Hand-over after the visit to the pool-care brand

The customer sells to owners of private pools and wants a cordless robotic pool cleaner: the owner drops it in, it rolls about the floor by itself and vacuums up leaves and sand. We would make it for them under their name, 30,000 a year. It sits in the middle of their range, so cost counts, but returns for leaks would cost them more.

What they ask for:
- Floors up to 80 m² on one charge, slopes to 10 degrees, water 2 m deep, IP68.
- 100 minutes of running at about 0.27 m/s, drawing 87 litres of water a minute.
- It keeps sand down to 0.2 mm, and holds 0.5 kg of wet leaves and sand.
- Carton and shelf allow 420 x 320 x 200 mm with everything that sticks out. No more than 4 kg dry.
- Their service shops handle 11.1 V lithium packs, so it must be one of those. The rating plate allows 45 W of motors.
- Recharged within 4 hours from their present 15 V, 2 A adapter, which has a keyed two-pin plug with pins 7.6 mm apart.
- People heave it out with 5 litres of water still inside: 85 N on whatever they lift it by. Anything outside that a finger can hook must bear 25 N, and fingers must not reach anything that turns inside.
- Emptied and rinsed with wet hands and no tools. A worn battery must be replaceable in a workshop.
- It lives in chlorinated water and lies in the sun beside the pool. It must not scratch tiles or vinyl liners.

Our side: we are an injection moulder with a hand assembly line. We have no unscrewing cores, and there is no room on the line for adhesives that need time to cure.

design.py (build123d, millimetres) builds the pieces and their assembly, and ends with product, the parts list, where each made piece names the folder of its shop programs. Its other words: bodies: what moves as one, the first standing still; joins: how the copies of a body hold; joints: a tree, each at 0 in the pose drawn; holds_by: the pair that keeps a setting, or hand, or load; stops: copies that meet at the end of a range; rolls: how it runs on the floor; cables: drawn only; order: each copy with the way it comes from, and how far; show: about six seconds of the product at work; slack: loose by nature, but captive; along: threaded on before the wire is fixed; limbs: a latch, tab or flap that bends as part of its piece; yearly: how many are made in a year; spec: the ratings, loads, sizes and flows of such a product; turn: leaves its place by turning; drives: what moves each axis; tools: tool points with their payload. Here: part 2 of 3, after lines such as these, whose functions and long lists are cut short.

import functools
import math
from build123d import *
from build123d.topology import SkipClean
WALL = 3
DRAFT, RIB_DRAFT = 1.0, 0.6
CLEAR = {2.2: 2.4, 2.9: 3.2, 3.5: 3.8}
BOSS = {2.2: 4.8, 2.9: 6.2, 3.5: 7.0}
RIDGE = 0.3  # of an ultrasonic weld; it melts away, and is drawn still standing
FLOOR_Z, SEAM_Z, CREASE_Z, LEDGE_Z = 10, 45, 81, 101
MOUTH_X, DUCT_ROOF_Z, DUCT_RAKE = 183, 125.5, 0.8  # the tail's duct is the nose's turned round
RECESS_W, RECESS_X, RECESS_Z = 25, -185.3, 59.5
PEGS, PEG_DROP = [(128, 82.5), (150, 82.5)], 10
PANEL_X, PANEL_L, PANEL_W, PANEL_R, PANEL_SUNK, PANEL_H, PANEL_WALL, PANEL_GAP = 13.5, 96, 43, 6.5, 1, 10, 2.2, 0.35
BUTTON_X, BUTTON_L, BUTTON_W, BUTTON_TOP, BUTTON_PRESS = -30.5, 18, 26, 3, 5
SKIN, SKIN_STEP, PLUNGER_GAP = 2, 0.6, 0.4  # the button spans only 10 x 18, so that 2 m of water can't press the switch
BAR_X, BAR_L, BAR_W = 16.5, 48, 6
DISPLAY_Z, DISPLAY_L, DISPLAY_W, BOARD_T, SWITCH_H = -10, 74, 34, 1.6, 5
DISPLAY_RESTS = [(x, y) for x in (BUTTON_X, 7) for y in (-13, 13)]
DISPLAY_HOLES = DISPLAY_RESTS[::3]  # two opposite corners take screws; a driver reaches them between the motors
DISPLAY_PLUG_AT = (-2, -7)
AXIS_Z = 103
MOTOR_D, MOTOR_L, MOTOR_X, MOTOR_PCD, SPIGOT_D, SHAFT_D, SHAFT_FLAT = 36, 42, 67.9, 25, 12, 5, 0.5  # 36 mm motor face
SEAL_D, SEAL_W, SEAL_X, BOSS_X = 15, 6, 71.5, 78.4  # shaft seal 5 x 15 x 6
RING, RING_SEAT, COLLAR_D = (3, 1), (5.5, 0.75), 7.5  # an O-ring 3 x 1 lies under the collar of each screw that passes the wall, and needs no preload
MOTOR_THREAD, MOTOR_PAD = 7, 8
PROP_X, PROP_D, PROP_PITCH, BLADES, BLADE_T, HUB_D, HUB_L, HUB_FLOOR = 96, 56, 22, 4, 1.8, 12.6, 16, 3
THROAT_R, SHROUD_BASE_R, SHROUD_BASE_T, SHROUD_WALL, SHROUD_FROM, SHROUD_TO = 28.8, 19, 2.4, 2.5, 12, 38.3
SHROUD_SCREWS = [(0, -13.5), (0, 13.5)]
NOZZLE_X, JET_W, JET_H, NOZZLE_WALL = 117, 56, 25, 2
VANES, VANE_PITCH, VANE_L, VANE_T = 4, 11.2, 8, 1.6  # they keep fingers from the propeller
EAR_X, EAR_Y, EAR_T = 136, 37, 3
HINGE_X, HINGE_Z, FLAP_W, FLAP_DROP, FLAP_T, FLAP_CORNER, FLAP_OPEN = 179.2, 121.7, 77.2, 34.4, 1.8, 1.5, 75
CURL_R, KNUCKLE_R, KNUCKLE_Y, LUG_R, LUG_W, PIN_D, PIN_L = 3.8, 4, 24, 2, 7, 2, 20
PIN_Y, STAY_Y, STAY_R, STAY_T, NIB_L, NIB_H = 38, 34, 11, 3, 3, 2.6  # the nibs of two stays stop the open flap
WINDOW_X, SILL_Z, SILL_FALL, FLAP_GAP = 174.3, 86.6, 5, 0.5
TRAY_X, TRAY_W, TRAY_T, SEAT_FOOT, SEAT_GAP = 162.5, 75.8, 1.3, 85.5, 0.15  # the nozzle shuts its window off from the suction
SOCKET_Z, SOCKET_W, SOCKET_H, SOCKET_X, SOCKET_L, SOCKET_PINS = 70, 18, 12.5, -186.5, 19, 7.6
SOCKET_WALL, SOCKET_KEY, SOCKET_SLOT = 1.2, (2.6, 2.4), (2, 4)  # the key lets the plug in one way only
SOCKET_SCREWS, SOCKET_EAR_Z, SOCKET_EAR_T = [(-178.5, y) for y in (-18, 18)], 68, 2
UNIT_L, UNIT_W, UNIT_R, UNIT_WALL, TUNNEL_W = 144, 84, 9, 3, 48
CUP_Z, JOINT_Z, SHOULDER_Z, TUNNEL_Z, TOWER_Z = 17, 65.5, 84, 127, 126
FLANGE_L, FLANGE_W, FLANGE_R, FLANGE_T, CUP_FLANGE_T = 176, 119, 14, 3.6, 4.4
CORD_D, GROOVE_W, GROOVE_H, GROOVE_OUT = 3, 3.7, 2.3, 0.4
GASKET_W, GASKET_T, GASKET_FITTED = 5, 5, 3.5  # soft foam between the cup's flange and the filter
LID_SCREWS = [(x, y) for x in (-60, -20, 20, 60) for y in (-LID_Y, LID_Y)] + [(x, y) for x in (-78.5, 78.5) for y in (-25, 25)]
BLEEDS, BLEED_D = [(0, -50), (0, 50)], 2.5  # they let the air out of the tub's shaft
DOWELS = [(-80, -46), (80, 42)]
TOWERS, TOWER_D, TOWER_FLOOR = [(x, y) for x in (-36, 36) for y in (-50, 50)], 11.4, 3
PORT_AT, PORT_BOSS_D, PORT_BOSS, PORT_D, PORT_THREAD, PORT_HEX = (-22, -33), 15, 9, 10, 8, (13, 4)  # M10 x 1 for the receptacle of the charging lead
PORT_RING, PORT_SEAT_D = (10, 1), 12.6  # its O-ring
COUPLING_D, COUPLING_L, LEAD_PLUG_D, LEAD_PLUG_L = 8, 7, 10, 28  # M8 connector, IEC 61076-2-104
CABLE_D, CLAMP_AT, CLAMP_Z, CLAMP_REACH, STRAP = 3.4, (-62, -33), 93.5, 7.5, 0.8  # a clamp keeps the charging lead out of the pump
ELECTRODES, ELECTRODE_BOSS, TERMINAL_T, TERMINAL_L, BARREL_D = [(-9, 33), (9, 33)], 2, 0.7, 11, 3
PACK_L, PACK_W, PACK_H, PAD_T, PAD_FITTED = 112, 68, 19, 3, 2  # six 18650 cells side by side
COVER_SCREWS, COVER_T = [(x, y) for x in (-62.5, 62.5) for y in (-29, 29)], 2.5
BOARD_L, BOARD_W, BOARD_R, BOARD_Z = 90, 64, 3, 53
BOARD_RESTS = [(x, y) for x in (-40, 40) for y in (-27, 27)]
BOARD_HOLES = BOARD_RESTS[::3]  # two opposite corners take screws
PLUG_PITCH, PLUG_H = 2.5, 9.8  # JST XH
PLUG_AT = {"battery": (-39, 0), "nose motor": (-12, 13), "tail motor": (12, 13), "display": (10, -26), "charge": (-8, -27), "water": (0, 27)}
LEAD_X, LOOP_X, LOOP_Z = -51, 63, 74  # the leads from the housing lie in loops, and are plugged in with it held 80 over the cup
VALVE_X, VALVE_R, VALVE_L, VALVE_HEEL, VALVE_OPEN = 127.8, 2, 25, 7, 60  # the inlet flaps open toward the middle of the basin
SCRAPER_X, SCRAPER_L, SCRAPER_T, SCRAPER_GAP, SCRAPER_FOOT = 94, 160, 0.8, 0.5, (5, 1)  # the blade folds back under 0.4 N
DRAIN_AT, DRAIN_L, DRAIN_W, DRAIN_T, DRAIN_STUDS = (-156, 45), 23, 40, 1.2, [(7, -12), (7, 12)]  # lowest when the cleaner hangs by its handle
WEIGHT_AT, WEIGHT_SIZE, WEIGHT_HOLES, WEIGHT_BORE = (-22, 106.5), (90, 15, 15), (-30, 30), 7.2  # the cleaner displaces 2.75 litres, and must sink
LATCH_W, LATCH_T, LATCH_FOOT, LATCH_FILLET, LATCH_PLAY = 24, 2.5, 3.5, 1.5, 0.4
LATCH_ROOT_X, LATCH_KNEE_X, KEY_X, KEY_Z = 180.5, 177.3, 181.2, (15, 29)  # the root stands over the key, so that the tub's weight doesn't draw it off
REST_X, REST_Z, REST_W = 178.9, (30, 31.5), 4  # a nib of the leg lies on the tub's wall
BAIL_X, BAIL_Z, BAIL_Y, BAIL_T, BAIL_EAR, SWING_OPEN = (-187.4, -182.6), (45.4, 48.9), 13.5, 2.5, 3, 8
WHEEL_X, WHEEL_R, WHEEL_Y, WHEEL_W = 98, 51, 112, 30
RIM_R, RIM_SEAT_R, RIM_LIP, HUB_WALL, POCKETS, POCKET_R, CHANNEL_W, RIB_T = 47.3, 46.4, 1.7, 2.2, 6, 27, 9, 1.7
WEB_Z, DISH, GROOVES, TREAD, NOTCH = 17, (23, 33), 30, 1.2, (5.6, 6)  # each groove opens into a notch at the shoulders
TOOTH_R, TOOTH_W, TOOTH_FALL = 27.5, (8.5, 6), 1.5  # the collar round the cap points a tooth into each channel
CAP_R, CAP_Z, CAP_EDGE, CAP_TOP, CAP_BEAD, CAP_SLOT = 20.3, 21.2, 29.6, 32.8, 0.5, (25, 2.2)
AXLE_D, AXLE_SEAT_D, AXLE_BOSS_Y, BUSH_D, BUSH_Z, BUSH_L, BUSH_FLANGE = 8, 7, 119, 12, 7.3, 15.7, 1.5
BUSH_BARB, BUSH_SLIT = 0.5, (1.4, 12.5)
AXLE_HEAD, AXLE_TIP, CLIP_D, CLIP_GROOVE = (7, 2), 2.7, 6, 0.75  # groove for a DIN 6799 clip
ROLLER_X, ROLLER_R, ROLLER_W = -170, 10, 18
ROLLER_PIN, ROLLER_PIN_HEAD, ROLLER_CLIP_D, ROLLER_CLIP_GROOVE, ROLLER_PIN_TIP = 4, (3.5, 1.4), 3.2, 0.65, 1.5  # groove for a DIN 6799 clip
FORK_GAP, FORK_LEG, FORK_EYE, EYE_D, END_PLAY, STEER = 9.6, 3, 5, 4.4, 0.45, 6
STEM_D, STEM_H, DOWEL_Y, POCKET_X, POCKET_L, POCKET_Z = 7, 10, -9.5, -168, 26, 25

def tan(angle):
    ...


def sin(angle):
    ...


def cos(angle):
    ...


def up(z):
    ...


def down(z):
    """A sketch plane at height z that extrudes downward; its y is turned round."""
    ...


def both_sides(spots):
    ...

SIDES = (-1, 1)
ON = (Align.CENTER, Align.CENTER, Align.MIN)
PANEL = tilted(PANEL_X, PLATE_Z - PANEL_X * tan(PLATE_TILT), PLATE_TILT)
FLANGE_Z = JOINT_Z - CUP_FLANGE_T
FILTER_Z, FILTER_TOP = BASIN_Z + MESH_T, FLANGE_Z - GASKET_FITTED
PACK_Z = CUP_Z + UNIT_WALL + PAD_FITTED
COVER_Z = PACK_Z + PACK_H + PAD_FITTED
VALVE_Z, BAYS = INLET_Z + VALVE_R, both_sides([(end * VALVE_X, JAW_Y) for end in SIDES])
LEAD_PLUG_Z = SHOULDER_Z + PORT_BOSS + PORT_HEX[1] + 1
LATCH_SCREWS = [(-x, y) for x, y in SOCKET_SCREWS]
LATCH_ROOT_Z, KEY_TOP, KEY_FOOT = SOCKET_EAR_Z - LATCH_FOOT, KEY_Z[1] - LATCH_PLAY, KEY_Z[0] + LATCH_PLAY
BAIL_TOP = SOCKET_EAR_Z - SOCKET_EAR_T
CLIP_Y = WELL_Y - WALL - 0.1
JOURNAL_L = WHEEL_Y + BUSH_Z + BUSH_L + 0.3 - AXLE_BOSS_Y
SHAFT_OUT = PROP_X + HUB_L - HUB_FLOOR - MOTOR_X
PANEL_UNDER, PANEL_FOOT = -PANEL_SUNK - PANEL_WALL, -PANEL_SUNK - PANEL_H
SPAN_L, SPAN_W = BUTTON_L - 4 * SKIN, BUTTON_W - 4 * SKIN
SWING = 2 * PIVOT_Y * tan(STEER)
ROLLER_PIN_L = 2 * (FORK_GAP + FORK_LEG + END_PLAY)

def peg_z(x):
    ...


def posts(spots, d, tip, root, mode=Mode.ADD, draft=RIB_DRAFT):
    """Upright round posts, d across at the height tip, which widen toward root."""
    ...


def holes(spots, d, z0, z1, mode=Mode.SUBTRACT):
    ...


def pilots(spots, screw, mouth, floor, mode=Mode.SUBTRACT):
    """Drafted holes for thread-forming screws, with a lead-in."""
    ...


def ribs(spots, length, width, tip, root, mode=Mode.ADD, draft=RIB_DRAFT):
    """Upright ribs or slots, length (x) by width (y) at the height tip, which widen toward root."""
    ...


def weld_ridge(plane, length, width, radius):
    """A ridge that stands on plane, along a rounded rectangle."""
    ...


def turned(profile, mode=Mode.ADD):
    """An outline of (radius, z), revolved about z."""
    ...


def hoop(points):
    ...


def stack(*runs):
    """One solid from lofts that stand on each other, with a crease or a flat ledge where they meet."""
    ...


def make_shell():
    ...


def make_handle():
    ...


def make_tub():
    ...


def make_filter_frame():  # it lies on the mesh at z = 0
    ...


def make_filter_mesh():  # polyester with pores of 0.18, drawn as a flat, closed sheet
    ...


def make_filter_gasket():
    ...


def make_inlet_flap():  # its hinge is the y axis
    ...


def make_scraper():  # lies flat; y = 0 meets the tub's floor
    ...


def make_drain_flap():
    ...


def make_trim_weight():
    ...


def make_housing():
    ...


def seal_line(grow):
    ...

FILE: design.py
def make_battery_cup():
    floor = CUP_Z + UNIT_WALL
    with BuildPart() as cup:
        with BuildSketch(down(JOINT_Z)):
            RectangleRounded(FLANGE_L, FLANGE_W, FLANGE_R)
        extrude(amount=CUP_FLANGE_T, taper=DRAFT)
        with BuildSketch(down(JOINT_Z)):
            RectangleRounded(UNIT_L, UNIT_W, UNIT_R)
        extrude(amount=JOINT_Z - CUP_Z, taper=DRAFT)
        fillet(cup.edges().group_by(Axis.Z)[0], 3.5)
        with BuildSketch(down(JOINT_Z)):
            RectangleRounded(UNIT_L - 2 * UNIT_WALL, UNIT_W - 2 * UNIT_WALL, UNIT_R - UNIT_WALL)
        extrude(amount=JOINT_Z - floor, taper=DRAFT, mode=Mode.SUBTRACT)
        with BuildSketch(up(JOINT_Z - GROOVE_H)):
            add(seal_line(GROOVE_W / 2))
            add(seal_line(-GROOVE_W / 2), mode=Mode.SUBTRACT)
        extrude(amount=GROOVE_H, mode=Mode.SUBTRACT)
        posts(COVER_SCREWS, BOSS[2.9], COVER_Z, floor - 1)
        ribs(both_sides([(x, PACK_W / 2 + 3.3) for x in (-40, 0, 40)]), 1.4, 5.6, COVER_Z, floor - 1)  # the pack lies between these
        ribs(both_sides([(end * (PACK_L / 2 + 7), 14) for end in SIDES]), 13, 1.4, COVER_Z, floor - 1)
        pilots(COVER_SCREWS, 2.9, COVER_Z, COVER_Z - 9)
        posts(COVER_SCREWS, 3, COVER_Z - 12, CUP_Z, Mode.SUBTRACT, DRAFT)  # the bosses are cored from below
        holes(LID_SCREWS + DOWELS, CLEAR[2.9], FLANGE_Z, JOINT_Z)
        holes(BLEEDS, BLEED_D, FLANGE_Z, JOINT_Z)
        posts(TOWERS, 7.6, JOINT_Z, FLANGE_Z, Mode.SUBTRACT, DRAFT)  # the driver passes here
    return cup.part


def make_lid_seal():
    with BuildPart() as seal:
        with BuildSketch(Plane((UNIT_L / 2 + GROOVE_OUT, 0, 0), z_dir=(0, 1, 0))):
            Circle(CORD_D / 2)
        sweep(path=seal_line(0).wire())
    return seal.part


def make_battery_pad():
    with BuildPart() as pad:
        with BuildSketch():
            RectangleRounded(PACK_L - 26, PACK_W - 10, 4)
        extrude(amount=PAD_T)
    return pad.part


def make_battery_cover():
    with BuildPart() as cover:
        with BuildSketch():
            RectangleRounded(UNIT_L - 2 * UNIT_WALL - 1.6, UNIT_W - 2 * UNIT_WALL - 1.6, UNIT_R - UNIT_WALL)
            with Locations((LEAD_X - 10, 0)):
                RectangleRounded(29, 18, 3, mode=Mode.SUBTRACT)
        extrude(amount=COVER_T)
        posts(BOARD_RESTS, BOSS[2.9], BOARD_Z - COVER_Z, 1)
        ribs(both_sides([(0, BOARD_W / 2 + 2.5)]), PACK_L, 1.4, COVER_T + 5, 1, draft=DRAFT)
        pilots(BOARD_RESTS, 2.9, BOARD_Z - COVER_Z, 1.2)
        holes(COVER_SCREWS, CLEAR[2.9], 0, COVER_T)
    return cover.part


def make_main_board():
    with BuildPart() as board:
        with BuildSketch():
            RectangleRounded(BOARD_L, BOARD_W, BOARD_R)
        extrude(amount=BOARD_T)
        holes(BOARD_HOLES, 3.2, 0, BOARD_T)
    return board.part


def make_display_board():
    with BuildPart() as board:
        with BuildSketch():
            RectangleRounded(DISPLAY_L, DISPLAY_W, BOARD_R)
        extrude(amount=BOARD_T)
        holes(DISPLAY_HOLES, CLEAR[2.2], 0, BOARD_T)
    return board.part


def make_latch():  # hangs from two bosses in the shell's tail; its key stands in the tub's wall
    back, knee, (x, y) = KEY_X - LATCH_T, KEY_TOP - LATCH_T, LATCH_SCREWS[1]
    with BuildPart() as latch:
        with BuildSketch(Plane.XZ) as side:
            Polygon((LATCH_ROOT_X, LATCH_ROOT_Z), (LATCH_ROOT_X - LATCH_T, LATCH_ROOT_Z), (LATCH_KNEE_X - LATCH_T - 0.2, knee + 0.05), (back, knee), (back, KEY_FOOT),
                    (back + 1, KEY_FOOT), (KEY_X, KEY_FOOT + 2.5), (KEY_X, KEY_TOP), (LATCH_KNEE_X, KEY_TOP + 0.05), align=None)
            with Locations((x, LATCH_ROOT_Z)):
                Rectangle(7.6, 1, align=(Align.CENTER, Align.MIN))
            fillet([v for v in side.vertices() if abs(v.Y - LATCH_ROOT_Z) < 0.01 and abs(v.X - x) < 3], LATCH_FILLET)
            fillet([v for v in side.vertices() if abs(v.X - LATCH_KNEE_X) < 0.01], 0.8)
        extrude(amount=LATCH_W / 2, both=True)
        with BuildSketch(Plane.XZ):
            Polygon((LATCH_KNEE_X, REST_Z[0] - 0.2), (REST_X, REST_Z[0]), (REST_X, REST_Z[1]), (LATCH_KNEE_X, REST_Z[1] + 3), align=None)
        extrude(amount=REST_W / 2, both=True)
        with BuildSketch(up(LATCH_ROOT_Z)):
            with Locations((x, 0)):
                SlotCenterToCenter(2 * y, 8, rotation=90)
        extrude(amount=LATCH_FOOT, taper=DRAFT)
        holes(LATCH_SCREWS, CLEAR[2.9], LATCH_ROOT_Z, SOCKET_EAR_Z)
    return latch.part


def make_nose_catch():  # a bail under the socket's screws; the top of its bar falls inward, so that it swings under the tub's claws
    (front, rear), (low, high), (x, y), ear = BAIL_X, BAIL_Z, SOCKET_SCREWS[1], BAIL_TOP - BAIL_EAR
    with BuildPart() as catch:
        with BuildSketch(Plane.XZ):
            Polygon((front, low), (x, low), (x + 4, ear), (x + 4, BAIL_TOP), (x - 3.2, BAIL_TOP), (x - 3.4, RECESS_Z - WALL - 1), (front + 0.05, high), align=None)
        extrude(amount=y, both=True)
        ribs([(x, 0)], 30, 2 * BAIL_Y - 0.6, low, BAIL_TOP, Mode.INTERSECT, DRAFT)
        ribs([(x, 0)], 30, 2 * (BAIL_Y - BAIL_T) - 0.6, low, BAIL_TOP, Mode.SUBTRACT, DRAFT)
        with BuildSketch(Plane.XZ):
            Polygon((front, low), (rear, low), (rear - 0.05, high - (rear - front) * tan(SWING_OPEN)), (front + 0.05, high), align=None)
        extrude(amount=BAIL_Y - 1, both=True)
        with BuildSketch(up(ear)) as ears:
            with Locations(*both_sides([(x + 0.4, (y + 4 + BAIL_Y - 1) / 2)])):
                Rectangle(7.2, y + 4 - BAIL_Y + 1)
            fillet([v for v in ears.vertices() if abs(v.Y) > y], 3)
        extrude(amount=BAIL_EAR)
        holes(SOCKET_SCREWS, CLEAR[2.9], ear, BAIL_TOP)
    return catch.part


def button_rim():
    with BuildPart() as body:
        with BuildSketch(up(-PANEL_SUNK - SKIN_STEP)):
            RectangleRounded(BUTTON_L - 2 * SKIN, BUTTON_W - 2 * SKIN, 3)
        extrude(amount=BUTTON_TOP - SKIN + PANEL_SUNK + SKIN_STEP, taper=2)
    return body.part


def make_panel():  # z = 0 is the top plate's face
    foot, step = PANEL_FOOT, -PANEL_SUNK - SKIN_STEP
    with BuildPart() as panel:
        with BuildSketch(up(foot)):
            RectangleRounded(PANEL_L, PANEL_W, PANEL_R)
        extrude(amount=PANEL_H, taper=DRAFT)
        fillet(panel.edges().group_by(Axis.Z)[-1], 1.8)
        with BuildSketch(down(foot)):  # the tongue that finds the housing
            RectangleRounded(PANEL_L - 2 * PANEL_WALL - 0.5, PANEL_W - 2 * PANEL_WALL - 0.4, PANEL_R - PANEL_WALL)
        extrude(amount=1.5, taper=8)
        weld_ridge(down(foot), PANEL_L - PANEL_WALL, PANEL_W - PANEL_WALL, PANEL_R - PANEL_WALL / 2)
        with BuildSketch(up(foot - 1.5)):
            RectangleRounded(PANEL_L - 2 * PANEL_WALL - 2.8, PANEL_W - 2 * PANEL_WALL - 2.7, PANEL_R - PANEL_WALL - 1)
        extrude(amount=PANEL_UNDER - foot + 1.5, taper=DRAFT, mode=Mode.SUBTRACT)
        with BuildSketch(up(step)):  # the button is moulded onto this step and rim
            with Locations((BUTTON_X, 0)):
                RectangleRounded(BUTTON_L, BUTTON_W, 4)
        extrude(amount=SKIN_STEP, mode=Mode.SUBTRACT)
        with Locations((BUTTON_X, 0)):
            add(button_rim())
        with BuildSketch(up(PANEL_UNDER)):
            with Locations((BUTTON_X, 0)):
                RectangleRounded(SPAN_L + 0.2, SPAN_W + 0.2, 1.6)
        extrude(amount=BUTTON_TOP - SKIN - PANEL_UNDER, taper=DRAFT, mode=Mode.SUBTRACT)
        posts(DISPLAY_RESTS, BOSS[2.2], DISPLAY_Z, PANEL_UNDER + 1)
        pilots(DISPLAY_RESTS, 2.2, DISPLAY_Z, PANEL_UNDER)
        with BuildSketch(up(PANEL_UNDER)):
            with Locations((BAR_X, 0)):
                SlotOverall(BAR_L + 0.2, BAR_W + 0.2)
        extrude(amount=PANEL_WALL, mode=Mode.SUBTRACT)
    return panel.part


def make_button():
    step = -PANEL_SUNK - SKIN_STEP
    with BuildPart() as button:
        with BuildSketch(up(step)):
            RectangleRounded(BUTTON_L, BUTTON_W, 4)
        extrude(amount=SKIN_STEP)
        extrude(button.faces().sort_by(Axis.Z)[-1], BUTTON_TOP + PANEL_SUNK, taper=DRAFT)
        chamfer(button.edges().group_by(Axis.Z)[-1], 1.3)
        add(button_rim(), mode=Mode.SUBTRACT)
        posts([(0, 0)], 4, DISPLAY_Z + SWITCH_H + PLUNGER_GAP, BUTTON_TOP - 1, draft=3)
    return button.part


def make_light_bar():
    flange = PANEL_UNDER - RIDGE
    with BuildPart() as bar:
        with BuildSketch(up(flange)):
            SlotOverall(BAR_L, BAR_W)
        extrude(amount=-flange, taper=DRAFT)
        fillet(bar.edges().group_by(Axis.Z)[-1], 0.8)
        with BuildSketch(down(flange)):
            SlotOverall(BAR_L + 4, BAR_W + 4)
        extrude(amount=1.2)
        weld_ridge(up(flange), BAR_L + 2.2, BAR_W + 2.2, BAR_W / 2 + 0.9)
        with BuildSketch(up(flange - 1.2)):
            SlotOverall(BAR_L - 2.8, BAR_W - 2.8)
        extrude(amount=2.7, taper=3, mode=Mode.SUBTRACT)
    return bar.part


# ---- Pumps; shroud and propeller lie along z, which points to the jet
def make_shroud():
    slope = (SHROUD_TO - SHROUD_FROM) * tan(RIB_DRAFT)
    with BuildPart() as shroud:
        with PolarLocations(0, 2, 45, 180):
            ribs([(0, 0)], 2 * THROAT_R + 10, 1.9, SHROUD_FROM + 6, 0)
        turned([(SHROUD_BASE_R, 0), (THROAT_R, SHROUD_FROM), (THROAT_R + 1, SHROUD_FROM), (THROAT_R + 1, SHROUD_FROM + 5.5), (13, SHROUD_BASE_T), (13, 0)], Mode.INTERSECT)
        turned([(THROAT_R, SHROUD_FROM), (THROAT_R + SHROUD_WALL, SHROUD_FROM), (THROAT_R + SHROUD_WALL - slope, SHROUD_TO), (THROAT_R + slope, SHROUD_TO)])
        turned([(4.5, -0.8), (SEAL_D / 2 - 0.5, -0.8), (SEAL_D / 2 - 0.2, 0), (SHROUD_BASE_R, 0), (SHROUD_BASE_R - 1, SHROUD_BASE_T), (4.5, SHROUD_BASE_T)])
        holes([(side * MOTOR_PCD / 2, 0) for side in SIDES], COLLAR_D + 0.7, 0, SHROUD_BASE_T)
        holes(SHROUD_SCREWS, CLEAR[2.9], 0, SHROUD_BASE_T)
    return shroud.part


def blade_plan():
    """What one blade covers, seen along the shaft."""
    with BuildPart() as body:
        with BuildSketch(up(-30)) as outline:
            Polygon((3, -2.2), (34, -23), (34, 23), (3, 2.2), align=None)
            Circle(PROP_D / 2, mode=Mode.INTERSECT)
            fillet([v for v in outline.vertices() if v.X > 15 and abs(v.Y) > 5], 6)
        extrude(amount=70)
    return body.part


def blade(z0, thick):
    """A blade's left-handed screw face, z0 off the middle of the hub, and what lies over it."""
    grid = [[(r * cos(a), r * sin(a), HUB_L / 2 + z0 - PROP_PITCH * a / 360) for a in range(-60, 61, 15)] for r in (2, 12, 22, 32)]
    return Solid.extrude(Face.make_surface_from_array_of_points(grid, tol=0.01), (0, 0, thick)) & blade_plan()


def make_propeller():
    r = HUB_D / 2
    with BuildPart() as propeller:
        turned([(0, 0), (r - 0.15, 0), (r, HUB_L / 2), (r - 0.15, HUB_L - 2), (r - 2, HUB_L), (0, HUB_L)])
        with PolarLocations(0, BLADES, 45):
            add(blade(-BLADE_T / 2, BLADE_T))
        with BuildSketch():
            Circle(SHAFT_D / 2 + 0.06)
            with Locations((SHAFT_D / 2 - SHAFT_FLAT + 1.06, 0)):
                Rectangle(2, SHAFT_D, mode=Mode.SUBTRACT)
        extrude(amount=HUB_L - HUB_FLOOR, mode=Mode.SUBTRACT)
        posts([(0, 0)], SHAFT_D - 1, 1, 0, Mode.SUBTRACT, 42)
        holes([(0, 0)], 2.7, 0, HUB_L)
    return propeller.part


def funnel(wall, past):
    """The nozzle's bore, from round to the flat jet, wall outside it."""
    length, sections = HINGE_X + CURL_R - FLAP_T - NOZZLE_X, []
    for x, w, h, n in [(-past, THROAT_R + 0.3, THROAT_R + 0.3, 2), (length - 11, JET_W / 2 + 0.2, JET_H / 2 + 0.3, 4), (length - 1 + 2 * past, JET_W / 2, JET_H / 2, 4)]:
        radius = lambda a: (abs(cos(a)) ** n + abs(sin(a)) ** n) ** (-1 / n)
        sections.append(hoop([(x, (w + wall) * radius(a) * sin(a), (h + wall) * radius(a) * cos(a)) for a in range(0, 360, 15)]))
    return stack(sections[:2], sections[1:])


def make_nozzle():  # its inlet is the origin
    hinge, seat, high = HINGE_X - NOZZLE_X, HINGE_X + CURL_R - FLAP_T - NOZZLE_X, HINGE_Z - AXIS_Z
    low, top, half = SEAT_FOOT - AXIS_Z, high - KNUCKLE_R - 0.3, FLAP_W / 2 + FLAP_GAP - high * tan(DRAFT) - SEAT_GAP
    back, roof = TRAY_X - NOZZLE_X, DUCT_ROOF_Z - WALL - AXIS_Z - 0.1
    sill, nib = -STAY_R - 0.5, lambda z: hinge + (NIB_H + z * cos(FLAP_OPEN)) / sin(FLAP_OPEN)
    with BuildPart() as lugs:
        with BuildSketch(Plane.XZ):
            with Locations((hinge, high)):
                Circle(LUG_R)
                Polygon((-4, -7), (LUG_R, -7), (LUG_R, 0), (0.1 - LUG_R, 0), align=None)
        extrude(amount=half, both=True)
        ribs(both_sides([(hinge, KNUCKLE_Y - 0.4 - LUG_W / 2)]), 20, LUG_W, high + LUG_R, 0, Mode.INTERSECT)
        with Locations(*[(hinge, side * (PIN_Y - PIN_L / 2), high) for side in SIDES]):  # blind, so that the pins can't walk in
            Cylinder(PIN_D / 2 + 0.1, PIN_L + 0.6, rotation=(90, 0, 0), mode=Mode.SUBTRACT)
    with BuildPart() as stops:  # the nibs of the open flap lie on these
        with BuildSketch(Plane.XZ):
            Polygon((nib(-high), 0), (hinge + 1, 0), (hinge + 1, high + sill), (nib(sill), high + sill), align=None)
        extrude(amount=half, both=True)
        ribs(both_sides([(hinge, STAY_Y)]), 20, STAY_T + 2, high + sill, 0, Mode.INTERSECT)
    with BuildPart() as tray:  # it reaches up to the duct's roof, round the room in which the stays swing
        ribs([(seat, 0)], 2 * (seat - back), TRAY_W, roof, 0)
        ribs([(seat, 0)], 2 * (seat - back - TRAY_T - 0.2), TRAY_W - 2 * TRAY_T - 0.4, NOZZLE_WALL, roof, Mode.SUBTRACT)
        split(bisect_by=Plane.YZ.offset(seat - 1), keep=Keep.BOTTOM)
        with BuildSketch(Plane.XZ):
            with Locations((hinge, high)):
                Circle(high - top)
                Rectangle(8, 2 * (high - top), align=(Align.MIN, Align.CENTER))
                Rectangle(2 * (high - top), 4, align=(Align.CENTER, Align.MIN))
        extrude(amount=half, both=True, mode=Mode.SUBTRACT)
    with BuildPart() as bore:
        add(funnel(0, 1))
        with BuildSketch():
            with GridLocations(0, VANE_PITCH, 1, VANES):
                Polygon((seat - VANE_L, 0.2 - VANE_T / 2), (seat, -VANE_T / 2), (seat, VANE_T / 2), (seat - VANE_L, VANE_T / 2 - 0.2), align=None)
        extrude(amount=JET_H, both=True, mode=Mode.SUBTRACT)
    with BuildPart() as nozzle:
        add(funnel(NOZZLE_WALL, 0))
        for z, draft in ((low, DRAFT), (top, RIB_DRAFT)):  # the flap's seat fills the window
            with BuildSketch():
                with Locations((seat, 0)):
                    Rectangle(NOZZLE_WALL + 0.3, 2 * half, align=(Align.MAX, Align.CENTER))
            with BuildSketch(up(z)):
                with Locations((seat, 0)):
                    Rectangle(NOZZLE_WALL, 2 * (half - abs(z) * tan(draft)), align=(Align.MAX, Align.CENTER))
            loft(ruled=True)
        fillet([edge for edge in nozzle.edges().filter_by(Axis.X) if abs(edge.center().Z - low) < 0.01], 2 * FLAP_CORNER)
        ribs(both_sides([(hinge, STAY_Y)]), 20, STAY_T + 1.2, high + sill, high, Mode.SUBTRACT, DRAFT)  # the stays swing here
        add([lugs.part, stops.part, tray.part])
        with BuildSketch():
            with Locations((EAR_X - NOZZLE_X, 0)):
                RectangleRounded(9, 2 * EAR_Y + 9, 3)
        extrude(amount=EAR_T)
        holes(both_sides([(EAR_X - NOZZLE_X, EAR_Y)]), CLEAR[3.5], 0, EAR_T)
        add(bore.part, mode=Mode.SUBTRACT)
    return nozzle.part


def make_outlet_flap():  # its hinge is the y axis, and its face looks along +x
    tip, slope = 180 - FLAP_OPEN, 5 * tan(DRAFT)
    with BuildPart() as knuckles:
        with BuildSketch(Plane.XZ):
            Circle(KNUCKLE_R)
            Polygon((0, 0), (0, -KNUCKLE_R), (CURL_R - 1, -KNUCKLE_R - 0.2), (CURL_R - 1, 0), align=None)
        extrude(amount=FLAP_W, both=True)
        with BuildSketch():
            inner, outer = KNUCKLE_Y - slope, FLAP_W / 2
            Polygon((-5, inner + slope), (0, inner), (5, inner + slope), (5, outer - slope), (0, outer), (-5, outer - slope), align=None)
            mirror(about=Plane.XZ)
        extrude(amount=10, both=True, mode=Mode.INTERSECT)
    with BuildPart() as stays:
        back, plate = -STAY_R - NIB_L, CURL_R - FLAP_T / 2
        with BuildSketch(Plane.XZ):
            Circle(STAY_R)
            Polygon((back, 0), (back, back), (plate, back), (plate, 0.3), align=None, mode=Mode.INTERSECT)
            Polygon((back, 0), (back, -NIB_H), (0, -NIB_H), (0, 0), align=None)
            Polygon((0, -STAY_R), (plate, -STAY_R - 0.1), (plate, 0), (0, 0), align=None)
        extrude(amount=FLAP_W, both=True)
        with BuildSketch():
            with GridLocations(0, 2 * STAY_Y, 1, 2):
                root = STAY_T / 2 + (plate - back) * tan(RIB_DRAFT)
                Polygon((back, -STAY_T / 2), (plate, -root), (plate, root), (back, STAY_T / 2), align=None)
        extrude(amount=20, both=True, mode=Mode.INTERSECT)
    with BuildPart() as flap:
        with BuildSketch(Plane.YZ.offset(CURL_R - FLAP_T)) as plate:
            foot = FLAP_W / 2 - FLAP_DROP * tan(DRAFT)
            Polygon((-foot, -FLAP_DROP), (foot, -FLAP_DROP), (FLAP_W / 2, 0), (-FLAP_W / 2, 0), align=None)
            fillet(plate.vertices().group_by(Axis.Y)[0], FLAP_CORNER)
        extrude(amount=FLAP_T)
        with BuildSketch(Plane.XZ):
            Circle(CURL_R)
            Polygon((0, 0), (8, 0), (8, 8), (8 * cos(tip), 8 * sin(tip)), align=None, mode=Mode.INTERSECT)
        extrude(amount=KNUCKLE_Y, both=True)
        Cylinder(LUG_R + 0.3, 2 * KNUCKLE_Y, rotation=(90, 0, 0), mode=Mode.SUBTRACT)
        add([knuckles.part, stays.part])
        Cylinder(PIN_D / 2 - 0.03, FLAP_W, rotation=(90, 0, 0), mode=Mode.SUBTRACT)
    return flap.part


# ---- Wheels, along z from their inner face
def rim_radius(z):
    return RIM_SEAT_R + z * tan(DRAFT)


def make_wheel_hub():
    lip, ring, tube = WHEEL_W - RIM_LIP, CAP_R + CAP_BEAD + 0.2, BUSH_D / 2
    with BuildPart() as pocket:  # the rib round one pocket
        for grow, mode in ((RIB_T, Mode.ADD), (0, Mode.SUBTRACT)):
            with BuildSketch(up(WEB_Z - 1) if grow else down(WHEEL_W)):
                corner = lambda x: x * tan(180 / POCKETS) - (CHANNEL_W / 2 + RIB_T - grow) / cos(180 / POCKETS)
                near = POCKET_R + RIB_T - grow
                Polygon((near, -corner(near)), (60, -corner(60)), (60, corner(60)), (near, corner(near)), align=None)
            extrude(amount=WHEEL_W - WEB_Z + 1, taper=RIB_DRAFT, mode=mode)
        turned([(0, WHEEL_W), (0, WEB_Z + 10), (DISH[0], WEB_Z + 9), (DISH[1], WEB_Z - 1), (RIM_SEAT_R - 1, WEB_Z - 1), (RIM_SEAT_R - 1, WHEEL_W)], Mode.INTERSECT)
    with BuildPart() as tooth:
        top, root = CAP_EDGE - 0.4, DISH[0] - 1.2
        with BuildSketch(up(WEB_Z)):
            Polygon((root, -TOOTH_W[0] / 2), (TOOTH_R, -TOOTH_W[1] / 2), (TOOTH_R, TOOTH_W[1] / 2), (root, TOOTH_W[0] / 2), align=None)
        extrude(amount=top - WEB_Z, taper=DRAFT)
        turned([(DISH[0] - 0.5, top), (DISH[0] - 0.5, WEB_Z + 9), (DISH[1], WEB_Z - 1), (DISH[1], top - 2 * TOOTH_FALL), (DISH[0] + 1.5, top)], Mode.INTERSECT)
    with BuildPart() as hub:
        with PolarLocations(0, POCKETS // 2, 15, 180):  # ribs behind the web
            ribs([(0, 0)], 2 * RIM_SEAT_R, 1.3, BUSH_Z + 3, WHEEL_W)
        turned([(tube + 1, 0), (RIM_SEAT_R - 1, 0), (RIM_SEAT_R - 1, WEB_Z - 1), (DISH[1], WEB_Z - 1), (DISH[0], WEB_Z + 9), (ring + 1, WEB_Z + 9), (ring + 1, CAP_Z - 1), (tube + 1, CAP_Z - 1)], Mode.INTERSECT)
        inner = RIM_SEAT_R - HUB_WALL
        turned([(rim_radius(0), 0), (rim_radius(lip), lip), (RIM_R, lip), (RIM_R, WHEEL_W), (inner + 1, WHEEL_W), (inner + 0.3, WEB_Z), (DISH[1], WEB_Z), (DISH[0], WEB_Z + 10),
                (DISH[0] - 0.2, CAP_EDGE - 0.4), (ring + 0.1, CAP_EDGE - 0.4), (ring, CAP_Z), (tube, CAP_Z),
                (tube, BUSH_Z + BUSH_FLANGE + 0.6), (tube + 0.6, BUSH_Z + BUSH_FLANGE), (tube + HUB_WALL, BUSH_Z + BUSH_FLANGE), (tube + HUB_WALL + 0.2, CAP_Z - HUB_WALL), (DISH[0], CAP_Z - HUB_WALL),
                (DISH[0] + 0.1, WEB_Z + 6.5), (DISH[1] - 1.2, WEB_Z - HUB_WALL), (inner + 0.1, WEB_Z - HUB_WALL), (inner + 0.3, 0)])
        with PolarLocations(0, POCKETS, 180 / POCKETS):
            add(pocket.part)
        with PolarLocations(0, POCKETS):
            add(tooth.part)
            ribs([(DISH[0] + 1.5, 0)], 2.2, TOOTH_W[1] - 2.5, top - HUB_WALL - 0.2, WEB_Z, Mode.SUBTRACT, DRAFT)  # cored from behind
        with BuildPart(mode=Mode.PRIVATE) as catch:  # three catches for the cap, each over a window
            turned([(CAP_R + 0.05, CAP_Z + 2.8), (ring + 0.5, CAP_Z + 2.8), (ring + 0.5, CAP_Z + 6), (CAP_R + 0.05, CAP_Z + 3.6)])
            Box(40, 6, 80, align=(Align.MIN, Align.CENTER, Align.CENTER), mode=Mode.INTERSECT)
        with PolarLocations(0, 3, 30):
            ribs([(ring - 1.2, 0)], 2, 6.4, CAP_Z + 1, CAP_Z - HUB_WALL, Mode.SUBTRACT, 2)
            add(catch.part)
    return hub.part


def make_tyre():
    lip, mid = WHEEL_W - RIM_LIP, WHEEL_W / 2
    bore = [(RIM_R, WHEEL_W - 0.3), (RIM_R, lip), (rim_radius(lip), lip), (rim_radius(0), 0)]
    crown = lambda r: [(r - 2.2, 0), (r - 0.9, 1.5), (r - 0.3, 5), (r, mid), (r - 0.3, WHEEL_W - 5), (r - 0.9, WHEEL_W - 2), (r - 2.2, WHEEL_W - 0.3)]
    with BuildPart() as tyre:
        for r in (WHEEL_R, WHEEL_R - TREAD):
            with BuildSketch(Plane.XZ):
                with BuildLine():
                    Spline(*crown(r))
                    Polyline(crown(r)[-1], *bore, crown(r)[0])
                make_face()
            revolve(axis=Axis.Z)
            if r == WHEEL_R:
                with BuildPart(mode=Mode.PRIVATE) as groove:
                    with BuildSketch(Plane.YZ.offset(RIM_SEAT_R - 2)):
                        edge = [(NOTCH[0] / 2, -1), (1.1, NOTCH[1]), (0.9, mid), (1.1, WHEEL_W - NOTCH[1]), (NOTCH[0] / 2, WHEEL_W + 1)]
                        Polygon(*edge, *[(-y, z) for y, z in edge[::-1]], align=None)
                    extrude(amount=10)
                with PolarLocations(0, GROOVES, 3):
                    add(groove.part, mode=Mode.SUBTRACT)
    return tyre.part


def make_hub_cap():
    with BuildPart() as cap:
        with BuildSketch(Plane.XZ):
            with BuildLine():
                TangentArc((0, CAP_TOP), (CAP_R - 0.1, CAP_EDGE), tangent=(1, 0))
                Polyline((CAP_R - 0.1, CAP_EDGE), (CAP_R, CAP_Z + 2.7), (CAP_R + CAP_BEAD, CAP_Z + 2.7), (CAP_R + CAP_BEAD, CAP_Z + 2), (CAP_R - 0.2, CAP_Z),
                         (CAP_R - 1.3, CAP_Z), (CAP_R - 1.6, CAP_EDGE - 1.4))
                TangentArc((0, CAP_TOP - 1.8), (CAP_R - 1.6, CAP_EDGE - 1.4), tangent=(1, 0))
                Line((0, CAP_TOP - 1.8), (0, CAP_TOP))
            make_face()
        revolve(axis=Axis.Z)
        ribs([(0, 0)], *CAP_SLOT, CAP_EDGE - 1, CAP_TOP + 1, Mode.SUBTRACT, DRAFT)
    return cap.part


def make_wheel_bush():  # four fingers snap through the hub; the axle then keeps them spread
    bore, r, neck, root = (AXLE_D + 0.25) / 2, (BUSH_D - 0.15) / 2, CAP_Z - BUSH_Z + 0.2, BUSH_L - BUSH_SLIT[1]
    mouth = bore + BUSH_SLIT[1] * tan(RIB_DRAFT)
    with BuildPart() as bush:
        turned([(bore + root * tan(DRAFT), 0), (r + 2, 0), (r + 2, BUSH_FLANGE - 0.1), (r, BUSH_FLANGE), (r, neck), (r + BUSH_BARB, neck), (r + BUSH_BARB, neck + 0.3), (r - 0.3, BUSH_L),
                (mouth + 0.3, BUSH_L), (mouth, BUSH_L - 0.3), (bore, root)])
        with PolarLocations(0, 2, 0, 180):
            ribs([(0, 0)], 2 * BUSH_D, BUSH_SLIT[0], root, BUSH_L, Mode.SUBTRACT)
    return bush.part


def make_stub_axle():  # its shoulder is z = 0; the seat is knurled
    r, seat, groove, (head, high) = AXLE_D / 2, AXLE_SEAT_D / 2, CLIP_Y - AXLE_BOSS_Y, AXLE_HEAD
    with BuildPart() as axle:
        turned([(0, groove - AXLE_TIP), (seat - 0.5, groove - AXLE_TIP), (seat, groove - AXLE_TIP + 0.5), (seat, 0), (r, 0), (r, JOURNAL_L),
                (head, JOURNAL_L), (head, JOURNAL_L + high - 0.5), (head - 0.5, JOURNAL_L + high), (0, JOURNAL_L + high)])
        turned([(CLIP_D / 2, groove), (r, groove), (r, groove - CLIP_GROOVE), (CLIP_D / 2, groove - CLIP_GROOVE)], Mode.SUBTRACT)
    return axle.part

def make_roller_pin():  # z = 0 is under its head
    r, groove, (head, high) = ROLLER_PIN / 2, -ROLLER_PIN_L, ROLLER_PIN_HEAD
    tip = groove - ROLLER_CLIP_GROOVE - ROLLER_PIN_TIP
    with BuildPart() as pin:
        turned([(0, tip), (r - 0.4, tip), (r, tip + 0.4), (r, 0), (head, 0), (head, high - 0.4), (head - 0.4, high), (0, high)])
        turned([(ROLLER_CLIP_D / 2, groove), (head, groove), (head, groove - ROLLER_CLIP_GROOVE), (ROLLER_CLIP_D / 2, groove - ROLLER_CLIP_GROOVE)], Mode.SUBTRACT)
    return pin.part


def make_roller():
    bore, half = (ROLLER_PIN + 0.3) / 2, ROLLER_W / 2
    with BuildPart() as roller:
        with BuildSketch(Plane.XZ):
            with BuildLine():
                ThreePointArc((ROLLER_R - 1.8, 0.5 - half), (ROLLER_R, 0), (ROLLER_R - 1.8, half - 0.5))
                side = [(ROLLER_R - 1.8, half - 0.5), (ROLLER_R - 3.2, half - 0.5), (ROLLER_R - 3.5, 1.2), (bore + 2.3, 1.2), (bore + 2, half), (bore + half * tan(RIB_DRAFT), half)]
                Polyline(*side, (bore, 0), *[(r, -z) for r, z in side[::-1]])
            make_face()
        revolve(axis=Axis.Z)
    return roller.part


def make_roller_fork():  # one end of the pin rolls to the trailing end of a slot, which sets the roller askew on the way toward the nose
    axle, wide = ROLLER_R - POCKET_Z, FORK_GAP + FORK_LEG
    with BuildPart() as fork:
        with BuildSketch(Plane.XZ):
            with Locations((SWING / 2, axle)):
                SlotCenterToCenter(SWING, 2 * FORK_EYE)
            Polygon((-FORK_EYE, axle), (SWING + FORK_EYE, axle), (SWING + FORK_EYE + 0.5, 0), (-FORK_EYE - 0.5, 0), align=None)
        extrude(amount=wide + 1, both=True)
        ribs([(0, 0)], 30, 2 * wide - 2 * FORK_EYE * tan(RIB_DRAFT), axle - FORK_EYE, 0, Mode.INTERSECT)
        ribs([(0, 0)], 30, 2 * FORK_GAP - 0.2, -3.5, axle - FORK_EYE - 1, Mode.SUBTRACT)
        posts([(0, 0)], STEM_D - 0.2, STEM_H, 0)
        posts([(0, DOWEL_Y)], 3, WALL, 0, draft=0.1)
        pilots([(0, 0)], 3.5, STEM_H, -1)
        with BuildSketch(Plane.XZ):
            with Locations((0, axle)):
                Circle(EYE_D / 2)
        extrude(amount=-wide - 1, mode=Mode.SUBTRACT)
        with BuildSketch(Plane.XZ):
            with Locations((SWING / 2, axle)):
                SlotCenterToCenter(SWING - 0.1, EYE_D)
        extrude(amount=wide + 1, mode=Mode.SUBTRACT)
    return fork.part


# ---- Bought parts
def make_motor_stator():  # its face is z = 0
    with BuildPart() as stator:
        r = MOTOR_D / 2
        turned([(0, -MOTOR_L), (r - 1, -MOTOR_L), (r, 1 - MOTOR_L), (r, -0.5), (r - 0.5, 0), (SPIGOT_D / 2, 0), (SPIGOT_D / 2, 1.6), (SPIGOT_D / 2 - 0.4, 2), (SHAFT_D / 2 + 0.02, 2),
                (SHAFT_D / 2 + 0.02, -7), (9, -7), (9, -35), (SHAFT_D / 2 + 0.02, -35), (SHAFT_D / 2 + 0.02, -40), (0, -40)])
        holes([(side * MOTOR_PCD / 2, 0) for side in SIDES], 3, -MOTOR_THREAD, 0)
    return stator.part


def make_motor_rotor():
    with BuildPart() as rotor:
        r = SHAFT_D / 2
        turned([(0, -39.8), (r, -39.8), (r, -34.9), (8.5, -34.9), (8.5, -7.1), (r, -7.1), (r, SHAFT_OUT - 0.3), (r - 0.3, SHAFT_OUT), (0, SHAFT_OUT)])
        with Locations((r - SHAFT_FLAT + 1, 0, PROP_X - MOTOR_X - 0.5)):
            Box(2, SHAFT_D, 20, align=ON, mode=Mode.SUBTRACT)
        holes([(0, 0)], 2.5, SHAFT_OUT - 7, SHAFT_OUT)
    return rotor.part


def make_shaft_seal():
    with BuildPart() as seal:
        r, lip = SEAL_D / 2, SHAFT_D / 2 - 0.15
        turned([(lip + 0.6, 0), (r - 0.3, 0), (r, 0.3), (r, SEAL_W), (r - 1.3, SEAL_W), (r - 1.3, 1.4), (lip + 1.6, 1.4), (lip + 1.6, SEAL_W - 0.8), (lip + 0.6, SEAL_W - 0.8), (lip, SEAL_W - 2), (lip + 0.6, 2)])
    return seal.part


def make_battery_pack():
    with BuildPart() as pack:
        Box(PACK_L, PACK_W, PACK_H, align=ON)
        fillet(pack.edges().filter_by(Axis.Y), 4)
    return pack.part


def make_charging_socket():  # keyed two-pin inlet with a slotted rim; its face is x = 0
    with BuildPart() as socket:
        with BuildSketch(Plane.YZ):
            RectangleRounded(SOCKET_W, SOCKET_H, 1.8)
        extrude(amount=SOCKET_L)
        spots = [(x - SOCKET_X, y) for x, y in SOCKET_SCREWS]
        with BuildSketch(down(SOCKET_EAR_Z - SOCKET_Z)):
            with Locations((spots[0][0] + 0.5, 0)):
                SlotCenterToCenter(2 * spots[1][1], 7.6, rotation=90)
        extrude(amount=SOCKET_EAR_T)
        holes(spots, CLEAR[2.9], -10, 0)
        with BuildSketch(Plane.YZ):
            RectangleRounded(SOCKET_W - 2 * SOCKET_WALL, SOCKET_H - 2 * SOCKET_WALL, 0.8)
            with GridLocations(SOCKET_PINS, 0, 2, 1):
                Circle(1.15, mode=Mode.SUBTRACT)
            with Locations((0, SOCKET_H / 2 - SOCKET_WALL)):
                RectangleRounded(SOCKET_KEY[0], 2 * SOCKET_KEY[1], 1, mode=Mode.SUBTRACT)
        extrude(amount=12, mode=Mode.SUBTRACT)
        with BuildSketch(Plane.YZ):
            with Locations((-SOCKET_W / 2, 0), (SOCKET_W / 2, 0)):
                Rectangle(3 * SOCKET_WALL, SOCKET_SLOT[0])
            with Locations((0, -SOCKET_H / 2)):
                Rectangle(SOCKET_SLOT[0], 3 * SOCKET_WALL)
        extrude(amount=SOCKET_SLOT[1], mode=Mode.SUBTRACT)
    return socket.part


def make_receptacle():
    across, high = PORT_HEX
    with BuildPart() as receptacle:
        with BuildSketch():
            RegularPolygon(across / 2, 6, major_radius=False)
        extrude(amount=high)
        turned([(0, -PORT_THREAD), (PORT_D / 2 - 0.6, -PORT_THREAD), (PORT_D / 2, 0.6 - PORT_THREAD), (PORT_D / 2, 0), (0, 0)])
        holes([(0, 0)], COUPLING_D, high, high + COUPLING_L, Mode.ADD)
    return receptacle.part


def make_lead_plug():  # z = 0 is the face of its coupling nut
    r = LEAD_PLUG_D / 2
    with BuildPart() as plug:
        turned([(0, 0), (r, 0), (r, 9), (r - 0.6, 9), (r - 0.6, LEAD_PLUG_L - 8), (CABLE_D / 2 + 1, LEAD_PLUG_L), (0, LEAD_PLUG_L)])
        holes([(0, 0)], COUPLING_D, 0, COUPLING_L - 1)
    return plug.part


def make_cable_clamp():  # P-clip; its screw is the z axis
    loop = CABLE_D / 2 + STRAP
    with BuildPart() as clamp:
        with BuildSketch(Plane.YZ):
            Polygon((-CLAMP_REACH, 0), (4, 0), (4, 2 * STRAP), (-CLAMP_REACH, 2 * STRAP), align=None)
            with Locations((-CLAMP_REACH, loop + 0.05)):
                Circle(loop)
                Circle(CABLE_D / 2 + 0.05, mode=Mode.SUBTRACT)
        extrude(amount=4, both=True)
        holes([(0, 0)], CLEAR[2.9], 0, 2 * STRAP)
    return clamp.part


def make_ring_terminal():  # its barrel points along +x
    with BuildPart() as terminal:
        with BuildSketch():
            Circle(2.9)
            Rectangle(6, 2.4, align=(Align.MIN, Align.CENTER))
            Circle(1.6, mode=Mode.SUBTRACT)
        extrude(amount=TERMINAL_T)
        with BuildSketch(Plane.YZ.offset(5)):
            with Locations((0, BARREL_D / 2 + 0.05)):
                Circle(BARREL_D / 2)
        extrude(amount=TERMINAL_L - 5)
    return terminal.part


def make_plug(pins):
    """A keyed plug and its board header, as one piece."""
    with BuildPart() as plug:
        Box((pins - 1) * PLUG_PITCH + 4.9, 5.8, 7, align=ON)
        Box((pins - 1) * PLUG_PITCH + 3.2, 4.1, PLUG_H, align=ON)
        with Locations((0, 2.3, 0)):
            Box(PLUG_PITCH, 1, PLUG_H - 1, align=ON)
    return plug.part


def make_sachet():
    with BuildPart() as sachet:
        Box(16, 40, 4, align=ON)
        chamfer(sachet.edges().group_by(Axis.Z)[-1], 1.8)
    return sachet.part


@functools.cache
def make_screw(d, length, tapping=True):
    head, high = (1.9 * d, 0.83 * d) if tapping else {2.5: (5, 2.1), 3: (5.6, 2.4)}[d]
    point = [(0.1 * d, -length), (d / 2, 0.8 * d - length)] if tapping else [(0.38 * d, -length), (d / 2, 0.12 * d - length)]
    with BuildPart() as screw:
        turned([(0, -length), *point, (d / 2, 0), (head / 2, 0), (head / 2, 0.55 * high), (0.33 * head, high), (0, high)])
        with PolarLocations(0, 2, 0, 180):
            ribs([(0, 0)], 0.45 * head, 0.1 * head, 0.4 * high, high, Mode.SUBTRACT, 5)
    return screw.part


def make_collar_screw(length):  # DIN 967 M3
    with BuildPart() as screw:
        add(make_screw(3, length, False))
        holes([(0, 0)], COLLAR_D, 0, 0.7, Mode.ADD)
    return screw.part


def make_o_ring(bore, cord):
    with BuildPart() as ring:
        Torus((bore + cord) / 2, cord / 2)
    return ring.part


def make_washer(bore, outside, thick):
    with BuildPart() as washer:
        turned([(bore / 2, 0), (outside / 2, 0), (outside / 2, thick), (bore / 2, thick)])
    return washer.part


def make_lock_nut():
    with BuildPart() as nut:
        with BuildSketch():
            RegularPolygon(2.75, 6, major_radius=False)
        extrude(amount=2.4)
        turned([(0, 2.4), (2.6, 2.4), (2.2, 4), (0, 4)])
        holes([(0, 0)], 3, 0, 4)
    return nut.part


def make_clip(groove, outside, thick):
    neck, mouth, far = 0.43 * groove, 0.6 * groove, outside / 2 + 1
    with BuildPart() as clip:
        with BuildSketch():
            Circle(outside / 2)
            Circle(groove / 2, mode=Mode.SUBTRACT)
            Polygon((0, -neck), (groove / 4, -neck), (far, -mouth), (far, mouth), (groove / 4, neck), (0, neck), align=None, mode=Mode.SUBTRACT)
        extrude(amount=thick)
    return clip.part


def make_pin(d, length):
    with BuildPart() as pin:
        Cylinder(d / 2, length, align=ON)
        chamfer(pin.edges().filter_by(GeomType.CIRCLE), d / 10)
    return pin.part


# ---- Places; the nose (-1) and the left side (-1) come first
def facing(end):
    return Location((0, 0, 0), (0, 0, 90 - 90 * end))


def on_shaft(end, x, y=0, z=0):
    return facing(end) * Location(Plane((x, y, AXIS_Z + z), x_dir=(0, 1, 0), z_dir=(1, 0, 0)))


def on_axle(side, y):
    return Location(Plane((WHEEL_X, side * y, WHEEL_R), x_dir=(1, 0, 0), z_dir=(0, side, 0)))


def from_above(spots, z):
    return [Location((x, y, z)) for x, y in spots]


def from_below(spots, z):
    return [Location((x, y, z), (180, 0, 0)) for x, y in spots]


def copies(name, *numbers):
    return [f"{name}-{n}" for n in numbers]


def first(name, count):
    return copies(name, *range(1, count + 1))


if __name__ == "__main__":
    stator, rotor, shaft_seal, shroud, propeller = make_motor_stator(), make_motor_rotor(), make_shaft_seal(), make_shroud(), make_propeller()
    nozzle, outlet_flap, flap_pin, inlet_flap = make_nozzle(), make_outlet_flap(), make_pin(PIN_D, PIN_L), make_inlet_flap()
    hub, tyre, cap, bush, axle, clip = make_wheel_hub(), make_tyre(), make_hub_cap(), make_wheel_bush(), make_stub_axle(), make_clip(CLIP_D, 12, 0.7)
    scraper, drain_flap, weight, pad = make_scraper(), make_drain_flap(), make_trim_weight(), make_battery_pad()
    o_ring, nut, terminal, washer = make_o_ring(*RING), make_lock_nut(), make_ring_terminal(), make_washer(4.3, 9, 0.8)
    motor_plug, signal_plug, display_plug = make_plug(3), make_plug(2), make_plug(6)
    panel, on_board = Location(PANEL), lambda name: Location((*PLUG_AT[name], BOARD_Z + BOARD_T))
    motor_holes = [(end, side * MOTOR_PCD / 2) for end in SIDES for side in SIDES]
    weight_top, weight_pegs = FLOOR_Z + WALL + WEIGHT_SIZE[2], both_sides([(WEIGHT_AT[0] + WEIGHT_HOLES[0], WEIGHT_AT[1])])  # the other peg of each bar has no screw
    fork, pin = Location((ROLLER_X, 0, POCKET_Z)), Location((ROLLER_X, ROLLER_PIN_L / 2, ROLLER_R), (-90, 0, 0))
    probe, ceiling, ring_depth = SHOULDER_Z + ELECTRODE_BOSS, SHOULDER_Z - UNIT_WALL, RING_SEAT[1] / 2
    assembly = Compound(children=[
        Location() * make_tub(),  # Tub-1
        Location() * make_shell(),  # Shell-1
        Location() * make_handle(),  # Handle-1
        *[place * make_screw(3.5, 13) for x, y in PEGS for place in from_below(both_sides([(x, y)]), peg_z(x) - WALL)],  # Handle screw
        *[facing(end) * Location((NOZZLE_X, 0, AXIS_Z)) * nozzle for end in SIDES],  # Nozzle
        *[place * make_screw(3.5, 13) for place in from_below(both_sides([(end * EAR_X, EAR_Y) for end in SIDES]), AXIS_Z)],  # Nozzle screw
        *[facing(end) * Location((HINGE_X, 0, HINGE_Z)) * outlet_flap for end in SIDES],  # Outlet flap
        *[Location((end * HINGE_X, side * PIN_Y, HINGE_Z), (side * 90, 0, 0)) * flap_pin for end in SIDES for side in SIDES],  # Flap pin
        Location((SOCKET_X, 0, SOCKET_Z)) * make_charging_socket(),  # Charging socket-1
        Location() * make_nose_catch(),  # Nose catch-1
        *[place * make_screw(2.9, 13) for place in from_below(SOCKET_SCREWS, BAIL_TOP - BAIL_EAR)],  # Socket screw
        Location() * make_latch(),  # Latch-1
        *[place * make_screw(2.9, 13) for place in from_below(LATCH_SCREWS, LATCH_ROOT_Z)],  # Latch screw
        Location() * make_housing(),  # Housing-1
        *[place * make_screw(3.5, 16) for place in from_below(TOWERS, TOWER_Z - TOWER_FLOOR)],  # Unit screw
        panel * make_panel(),  # Panel-1
        panel * Location((BUTTON_X, 0, 0)) * make_button(),  # Button-1
        panel * Location((BAR_X, 0, 0)) * make_light_bar(),  # Light bar-1
        panel * Location((0, 0, DISPLAY_Z - BOARD_T)) * make_display_board(),  # Display board-1
        *[panel * place * make_screw(2.2, 6.5) for place in from_below(DISPLAY_HOLES, DISPLAY_Z - BOARD_T)],  # Display screw
        panel * from_below([DISPLAY_PLUG_AT], DISPLAY_Z - BOARD_T)[0] * display_plug,  # Display plug-1
        *[on_shaft(end, MOTOR_X) * stator for end in SIDES],  # Motor stator
        *[on_shaft(end, MOTOR_X) * rotor for end in SIDES],  # Motor rotor
        *[on_shaft(end, SEAL_X) * shaft_seal for end in SIDES],  # Shaft seal
        *[on_shaft(end, BOSS_X - ring_depth, y) * o_ring for end, y in motor_holes],  # Screw seal
        *[on_shaft(end, BOSS_X, y) * make_collar_screw(16) for end, y in motor_holes],  # Motor screw
        *[on_shaft(end, BOSS_X) * shroud for end in SIDES],  # Shroud
        *[on_shaft(end, BOSS_X + SHROUD_BASE_T, *spot) * make_screw(2.9, 9.5) for end in SIDES for spot in SHROUD_SCREWS],  # Shroud screw
        *[on_shaft(end, PROP_X) * propeller for end in SIDES],  # Propeller
        *[on_shaft(end, PROP_X + HUB_L) * make_screw(2.5, 8, False) for end in SIDES],  # Propeller screw
        Location((*PORT_AT, SHOULDER_Z + PORT_BOSS - ring_depth)) * make_o_ring(*PORT_RING),  # Receptacle seal-1
        Location((*PORT_AT, SHOULDER_Z + PORT_BOSS)) * make_receptacle(),  # Lead receptacle-1
        Location((*PORT_AT, LEAD_PLUG_Z)) * make_lead_plug(),  # Lead plug-1
        Location((*CLAMP_AT, CLAMP_Z)) * make_cable_clamp(),  # Cable clamp-1
        Location((*CLAMP_AT, CLAMP_Z + 2 * STRAP)) * make_screw(2.9, 9.5),  # Clamp screw-1
        *[place * o_ring for place in from_above(ELECTRODES, probe - ring_depth)],  # Screw seal
        *[place * make_collar_screw(12) for place in from_above(ELECTRODES, probe)],  # Electrode
        *[place * facing(end) * terminal for end, place in zip(SIDES, from_below(ELECTRODES, ceiling))],  # Ring terminal
        *[place * nut for place in from_below(ELECTRODES, ceiling - TERMINAL_T)],  # Electrode nut
        Location() * make_battery_cup(),  # Battery cup-1
        Location((0, 0, JOINT_Z - GROOVE_H + CORD_D / 2)) * make_lid_seal(),  # Lid seal-1
        *[place * make_screw(2.9, 13) for place in from_below(LID_SCREWS, FLANGE_Z)],  # Lid screw
        Location((0, 0, FLANGE_Z - GASKET_T)) * make_filter_gasket(),  # Filter gasket-1
        *[Location((0, 0, z)) * pad for z in (PACK_Z - PAD_FITTED, COVER_Z - PAD_T)],  # Battery pad
        Location((0, 0, PACK_Z)) * make_battery_pack(),  # Battery pack-1
        Location((0, 0, COVER_Z)) * make_battery_cover(),  # Battery cover-1
        *[place * make_screw(2.9, 9.5) for place in from_above(COVER_SCREWS, COVER_Z + COVER_T)],  # Cover screw
        Location((BOARD_L / 2 + 10, 0, COVER_Z + COVER_T)) * make_sachet(),  # Drying sachet-1
        Location((0, 0, BOARD_Z)) * make_main_board(),  # Main board-1
        *[place * make_screw(2.9, 9.5) for place in from_above(BOARD_HOLES, BOARD_Z + BOARD_T)],  # Board screw
        on_board("battery") * Location((0, 0, 0), (0, 0, 90)) * make_plug(5),  # Battery plug-1
        *[on_board(name) * motor_plug for name in ("nose motor", "tail motor")],  # Motor plug
        *[on_board(name) * signal_plug for name in ("charge", "water")],  # Signal plug
        on_board("display") * display_plug,  # Display plug-2
        Location((0, 0, FILTER_Z)) * make_filter_frame(),  # Filter frame-1
        Location((0, 0, FILTER_Z)) * make_filter_mesh(),  # Filter mesh-1
        *[Location((end * VALVE_X, 0, VALVE_Z)) * facing(-end) * inlet_flap for end in SIDES],  # Inlet flap
        *[Location(Plane((end * SCRAPER_X, 0, FLOOR_Z), x_dir=(0, 1, 0), z_dir=(1, 0, 0))) * scraper for end in SIDES],  # Scraper
        *[place * drain_flap for place in from_above(both_sides([DRAIN_AT]), FLOOR_Z)],  # Drain flap
        *[place * weight for place in from_above(both_sides([WEIGHT_AT]), FLOOR_Z + WALL)],  # Trim weight
        *[place * washer for place in from_above(weight_pegs, weight_top)],  # Weight washer
        *[place * make_screw(3.5, 13) for place in from_above(weight_pegs, weight_top + 0.8)],  # Weight screw
        *[on_axle(side, AXLE_BOSS_Y) * axle for side in SIDES],  # Stub axle
        *[on_axle(side, WHEEL_Y) * hub for side in SIDES],  # Wheel hub
        *[on_axle(side, WHEEL_Y) * tyre for side in SIDES],  # Tyre
        *[on_axle(side, WHEEL_Y) * cap for side in SIDES],  # Hub cap
        *[on_axle(side, WHEEL_Y + BUSH_Z) * bush for side in SIDES],  # Wheel bush
        *[on_axle(side, CLIP_Y - 0.72) * Location((0, 0, 0), (0, 0, 90 * side)) * clip for side in SIDES],  # Axle clip
        fork * make_roller_fork(),  # Roller fork-1
        fork * Location((0, 0, STEM_H + WALL)) * make_screw(3.5, 13),  # Fork screw-1
        Location((ROLLER_X, 0, ROLLER_R), (90, 0, 0)) * make_roller(),  # Roller-1
        pin * make_roller_pin(),  # Roller pin-1
        pin * Location((0, 0, -ROLLER_PIN_L - 0.62), (0, 0, -90)) * make_clip(ROLLER_CLIP_D, 7, 0.6),  # Roller clip-1
    ])


def made(name, material, finish, **more):
    return {name: {"folder": name.lower().replace(" ", "_"), "material": material, "finish": finish, **more}}


def stainless(name, standard):
    return {name: {"bought": standard, "material": "stainless steel 316", "finish": "stainless steel"}}


def collar_screw(name, length):  # tightened to no more than 0.15 N m, which the plastic bears for good
    return {name: {"bought": f"pan head screw with collar DIN 967 M3x{length}", "material": "stainless steel 316", "finish": "stainless steel",
                   "threads": [{"male": True, "d": 3, "pitch": 0.5, "from": [0, 0, 0], "to": [0, 0, -length]}]}}


def plug(name, ways):
    return {name: {"bought": f"JST XH keyed plug and header, {ways} ways, 3 A a way", "material": "PA6", "finish": "white plastic", "grams": 0.3 * ways}}


def put(names, way, travel):
    return {"put": [names] if isinstance(names, str) else names, "from": way, "travel": travel}


def start(name):
    return {"put": [name]}


def lead(d, colour, *points):
    return {"d": d, "finish": f"{colour} rubber", "through": [["frame", list(at), list(way)] for at, way in points]}


def looped(d, colours, spread, bend, *corners):
    """The cores of a lead, which start side by side along spread and go round its corners with the radius bend."""
    corners, spread = [Vector(corner) for corner in corners], Vector(spread)
    ways = [(b - a).normalized() for a, b in zip(corners, corners[1:])]
    stations = [(corners[0], ways[0], spread)]
    for corner, before, after in zip(corners[1:], ways, ways[1:]):
        turn = before.get_angle(after)
        stations.append((corner - before * bend * tan(turn / 2), before, spread))
        spread = spread.rotate(Axis((0, 0, 0), before.cross(after)), turn)
        stations.append((corner + after * bend * tan(turn / 2), after, spread))
    stations.append((corners[-1], ways[-1], spread))
    return [lead(d, colour, *[(at + side * (k - (len(colours) - 1) / 2) * PLUG_PITCH, way) for at, way, side in stations]) for k, colour in enumerate(colours)]


def into_plug(name, z, dx=0):
    """The last two corners of a lead, which comes down on its plug from the height z."""
    x, y = PLUG_AT[name]
    return (x + dx, y, z), (x + dx, y, BOARD_Z + BOARD_T + PLUG_H)


def motor_lead(end, name):
    (x, y), tail, z = PLUG_AT[name], end * (MOTOR_X - MOTOR_L), AXIS_Z - 4
    return looped(1.6, ("blue", "yellow", "green"), (0, -end, 0), 7.4, (tail, y, z), (tail - end * 7.6, y, z), (tail - end * 7.6, y, LOOP_Z),
                  (end * LOOP_X, y, LOOP_Z), (end * LOOP_X, y + 15, LOOP_Z), (x, y + 15, LOOP_Z), *into_plug(name, LOOP_Z))


def display_lead():
    x, y, z = PANEL.from_local_coords((*DISPLAY_PLUG_AT, DISPLAY_Z - BOARD_T - PLUG_H))
    folds = [(PLUG_AT["display"][0], y + dy, high) for dy, high in ((11, z - 8), (11, LOOP_Z - 3), (1, LOOP_Z - 3), (1, z - 17), (-9, z - 17), (-9, LOOP_Z))]
    return looped(1.2, ("red", "black", *["grey"] * 4), (1, 0, 0), 4.5, (x, y, z), (x, y, z - 8), *folds, *into_plug("display", LOOP_Z))


def water_lead(end, x, y):
    return looped(1.2, ("yellow",), (0, 1, 0), 4.5, (x + end * TERMINAL_L, y, BARREL_Z), (end * LOOP_X, y, BARREL_Z), (end * LOOP_X, y, BARREL_Z - 10),
                  *into_plug("water", BARREL_Z - 10, end * PLUG_PITCH / 2))
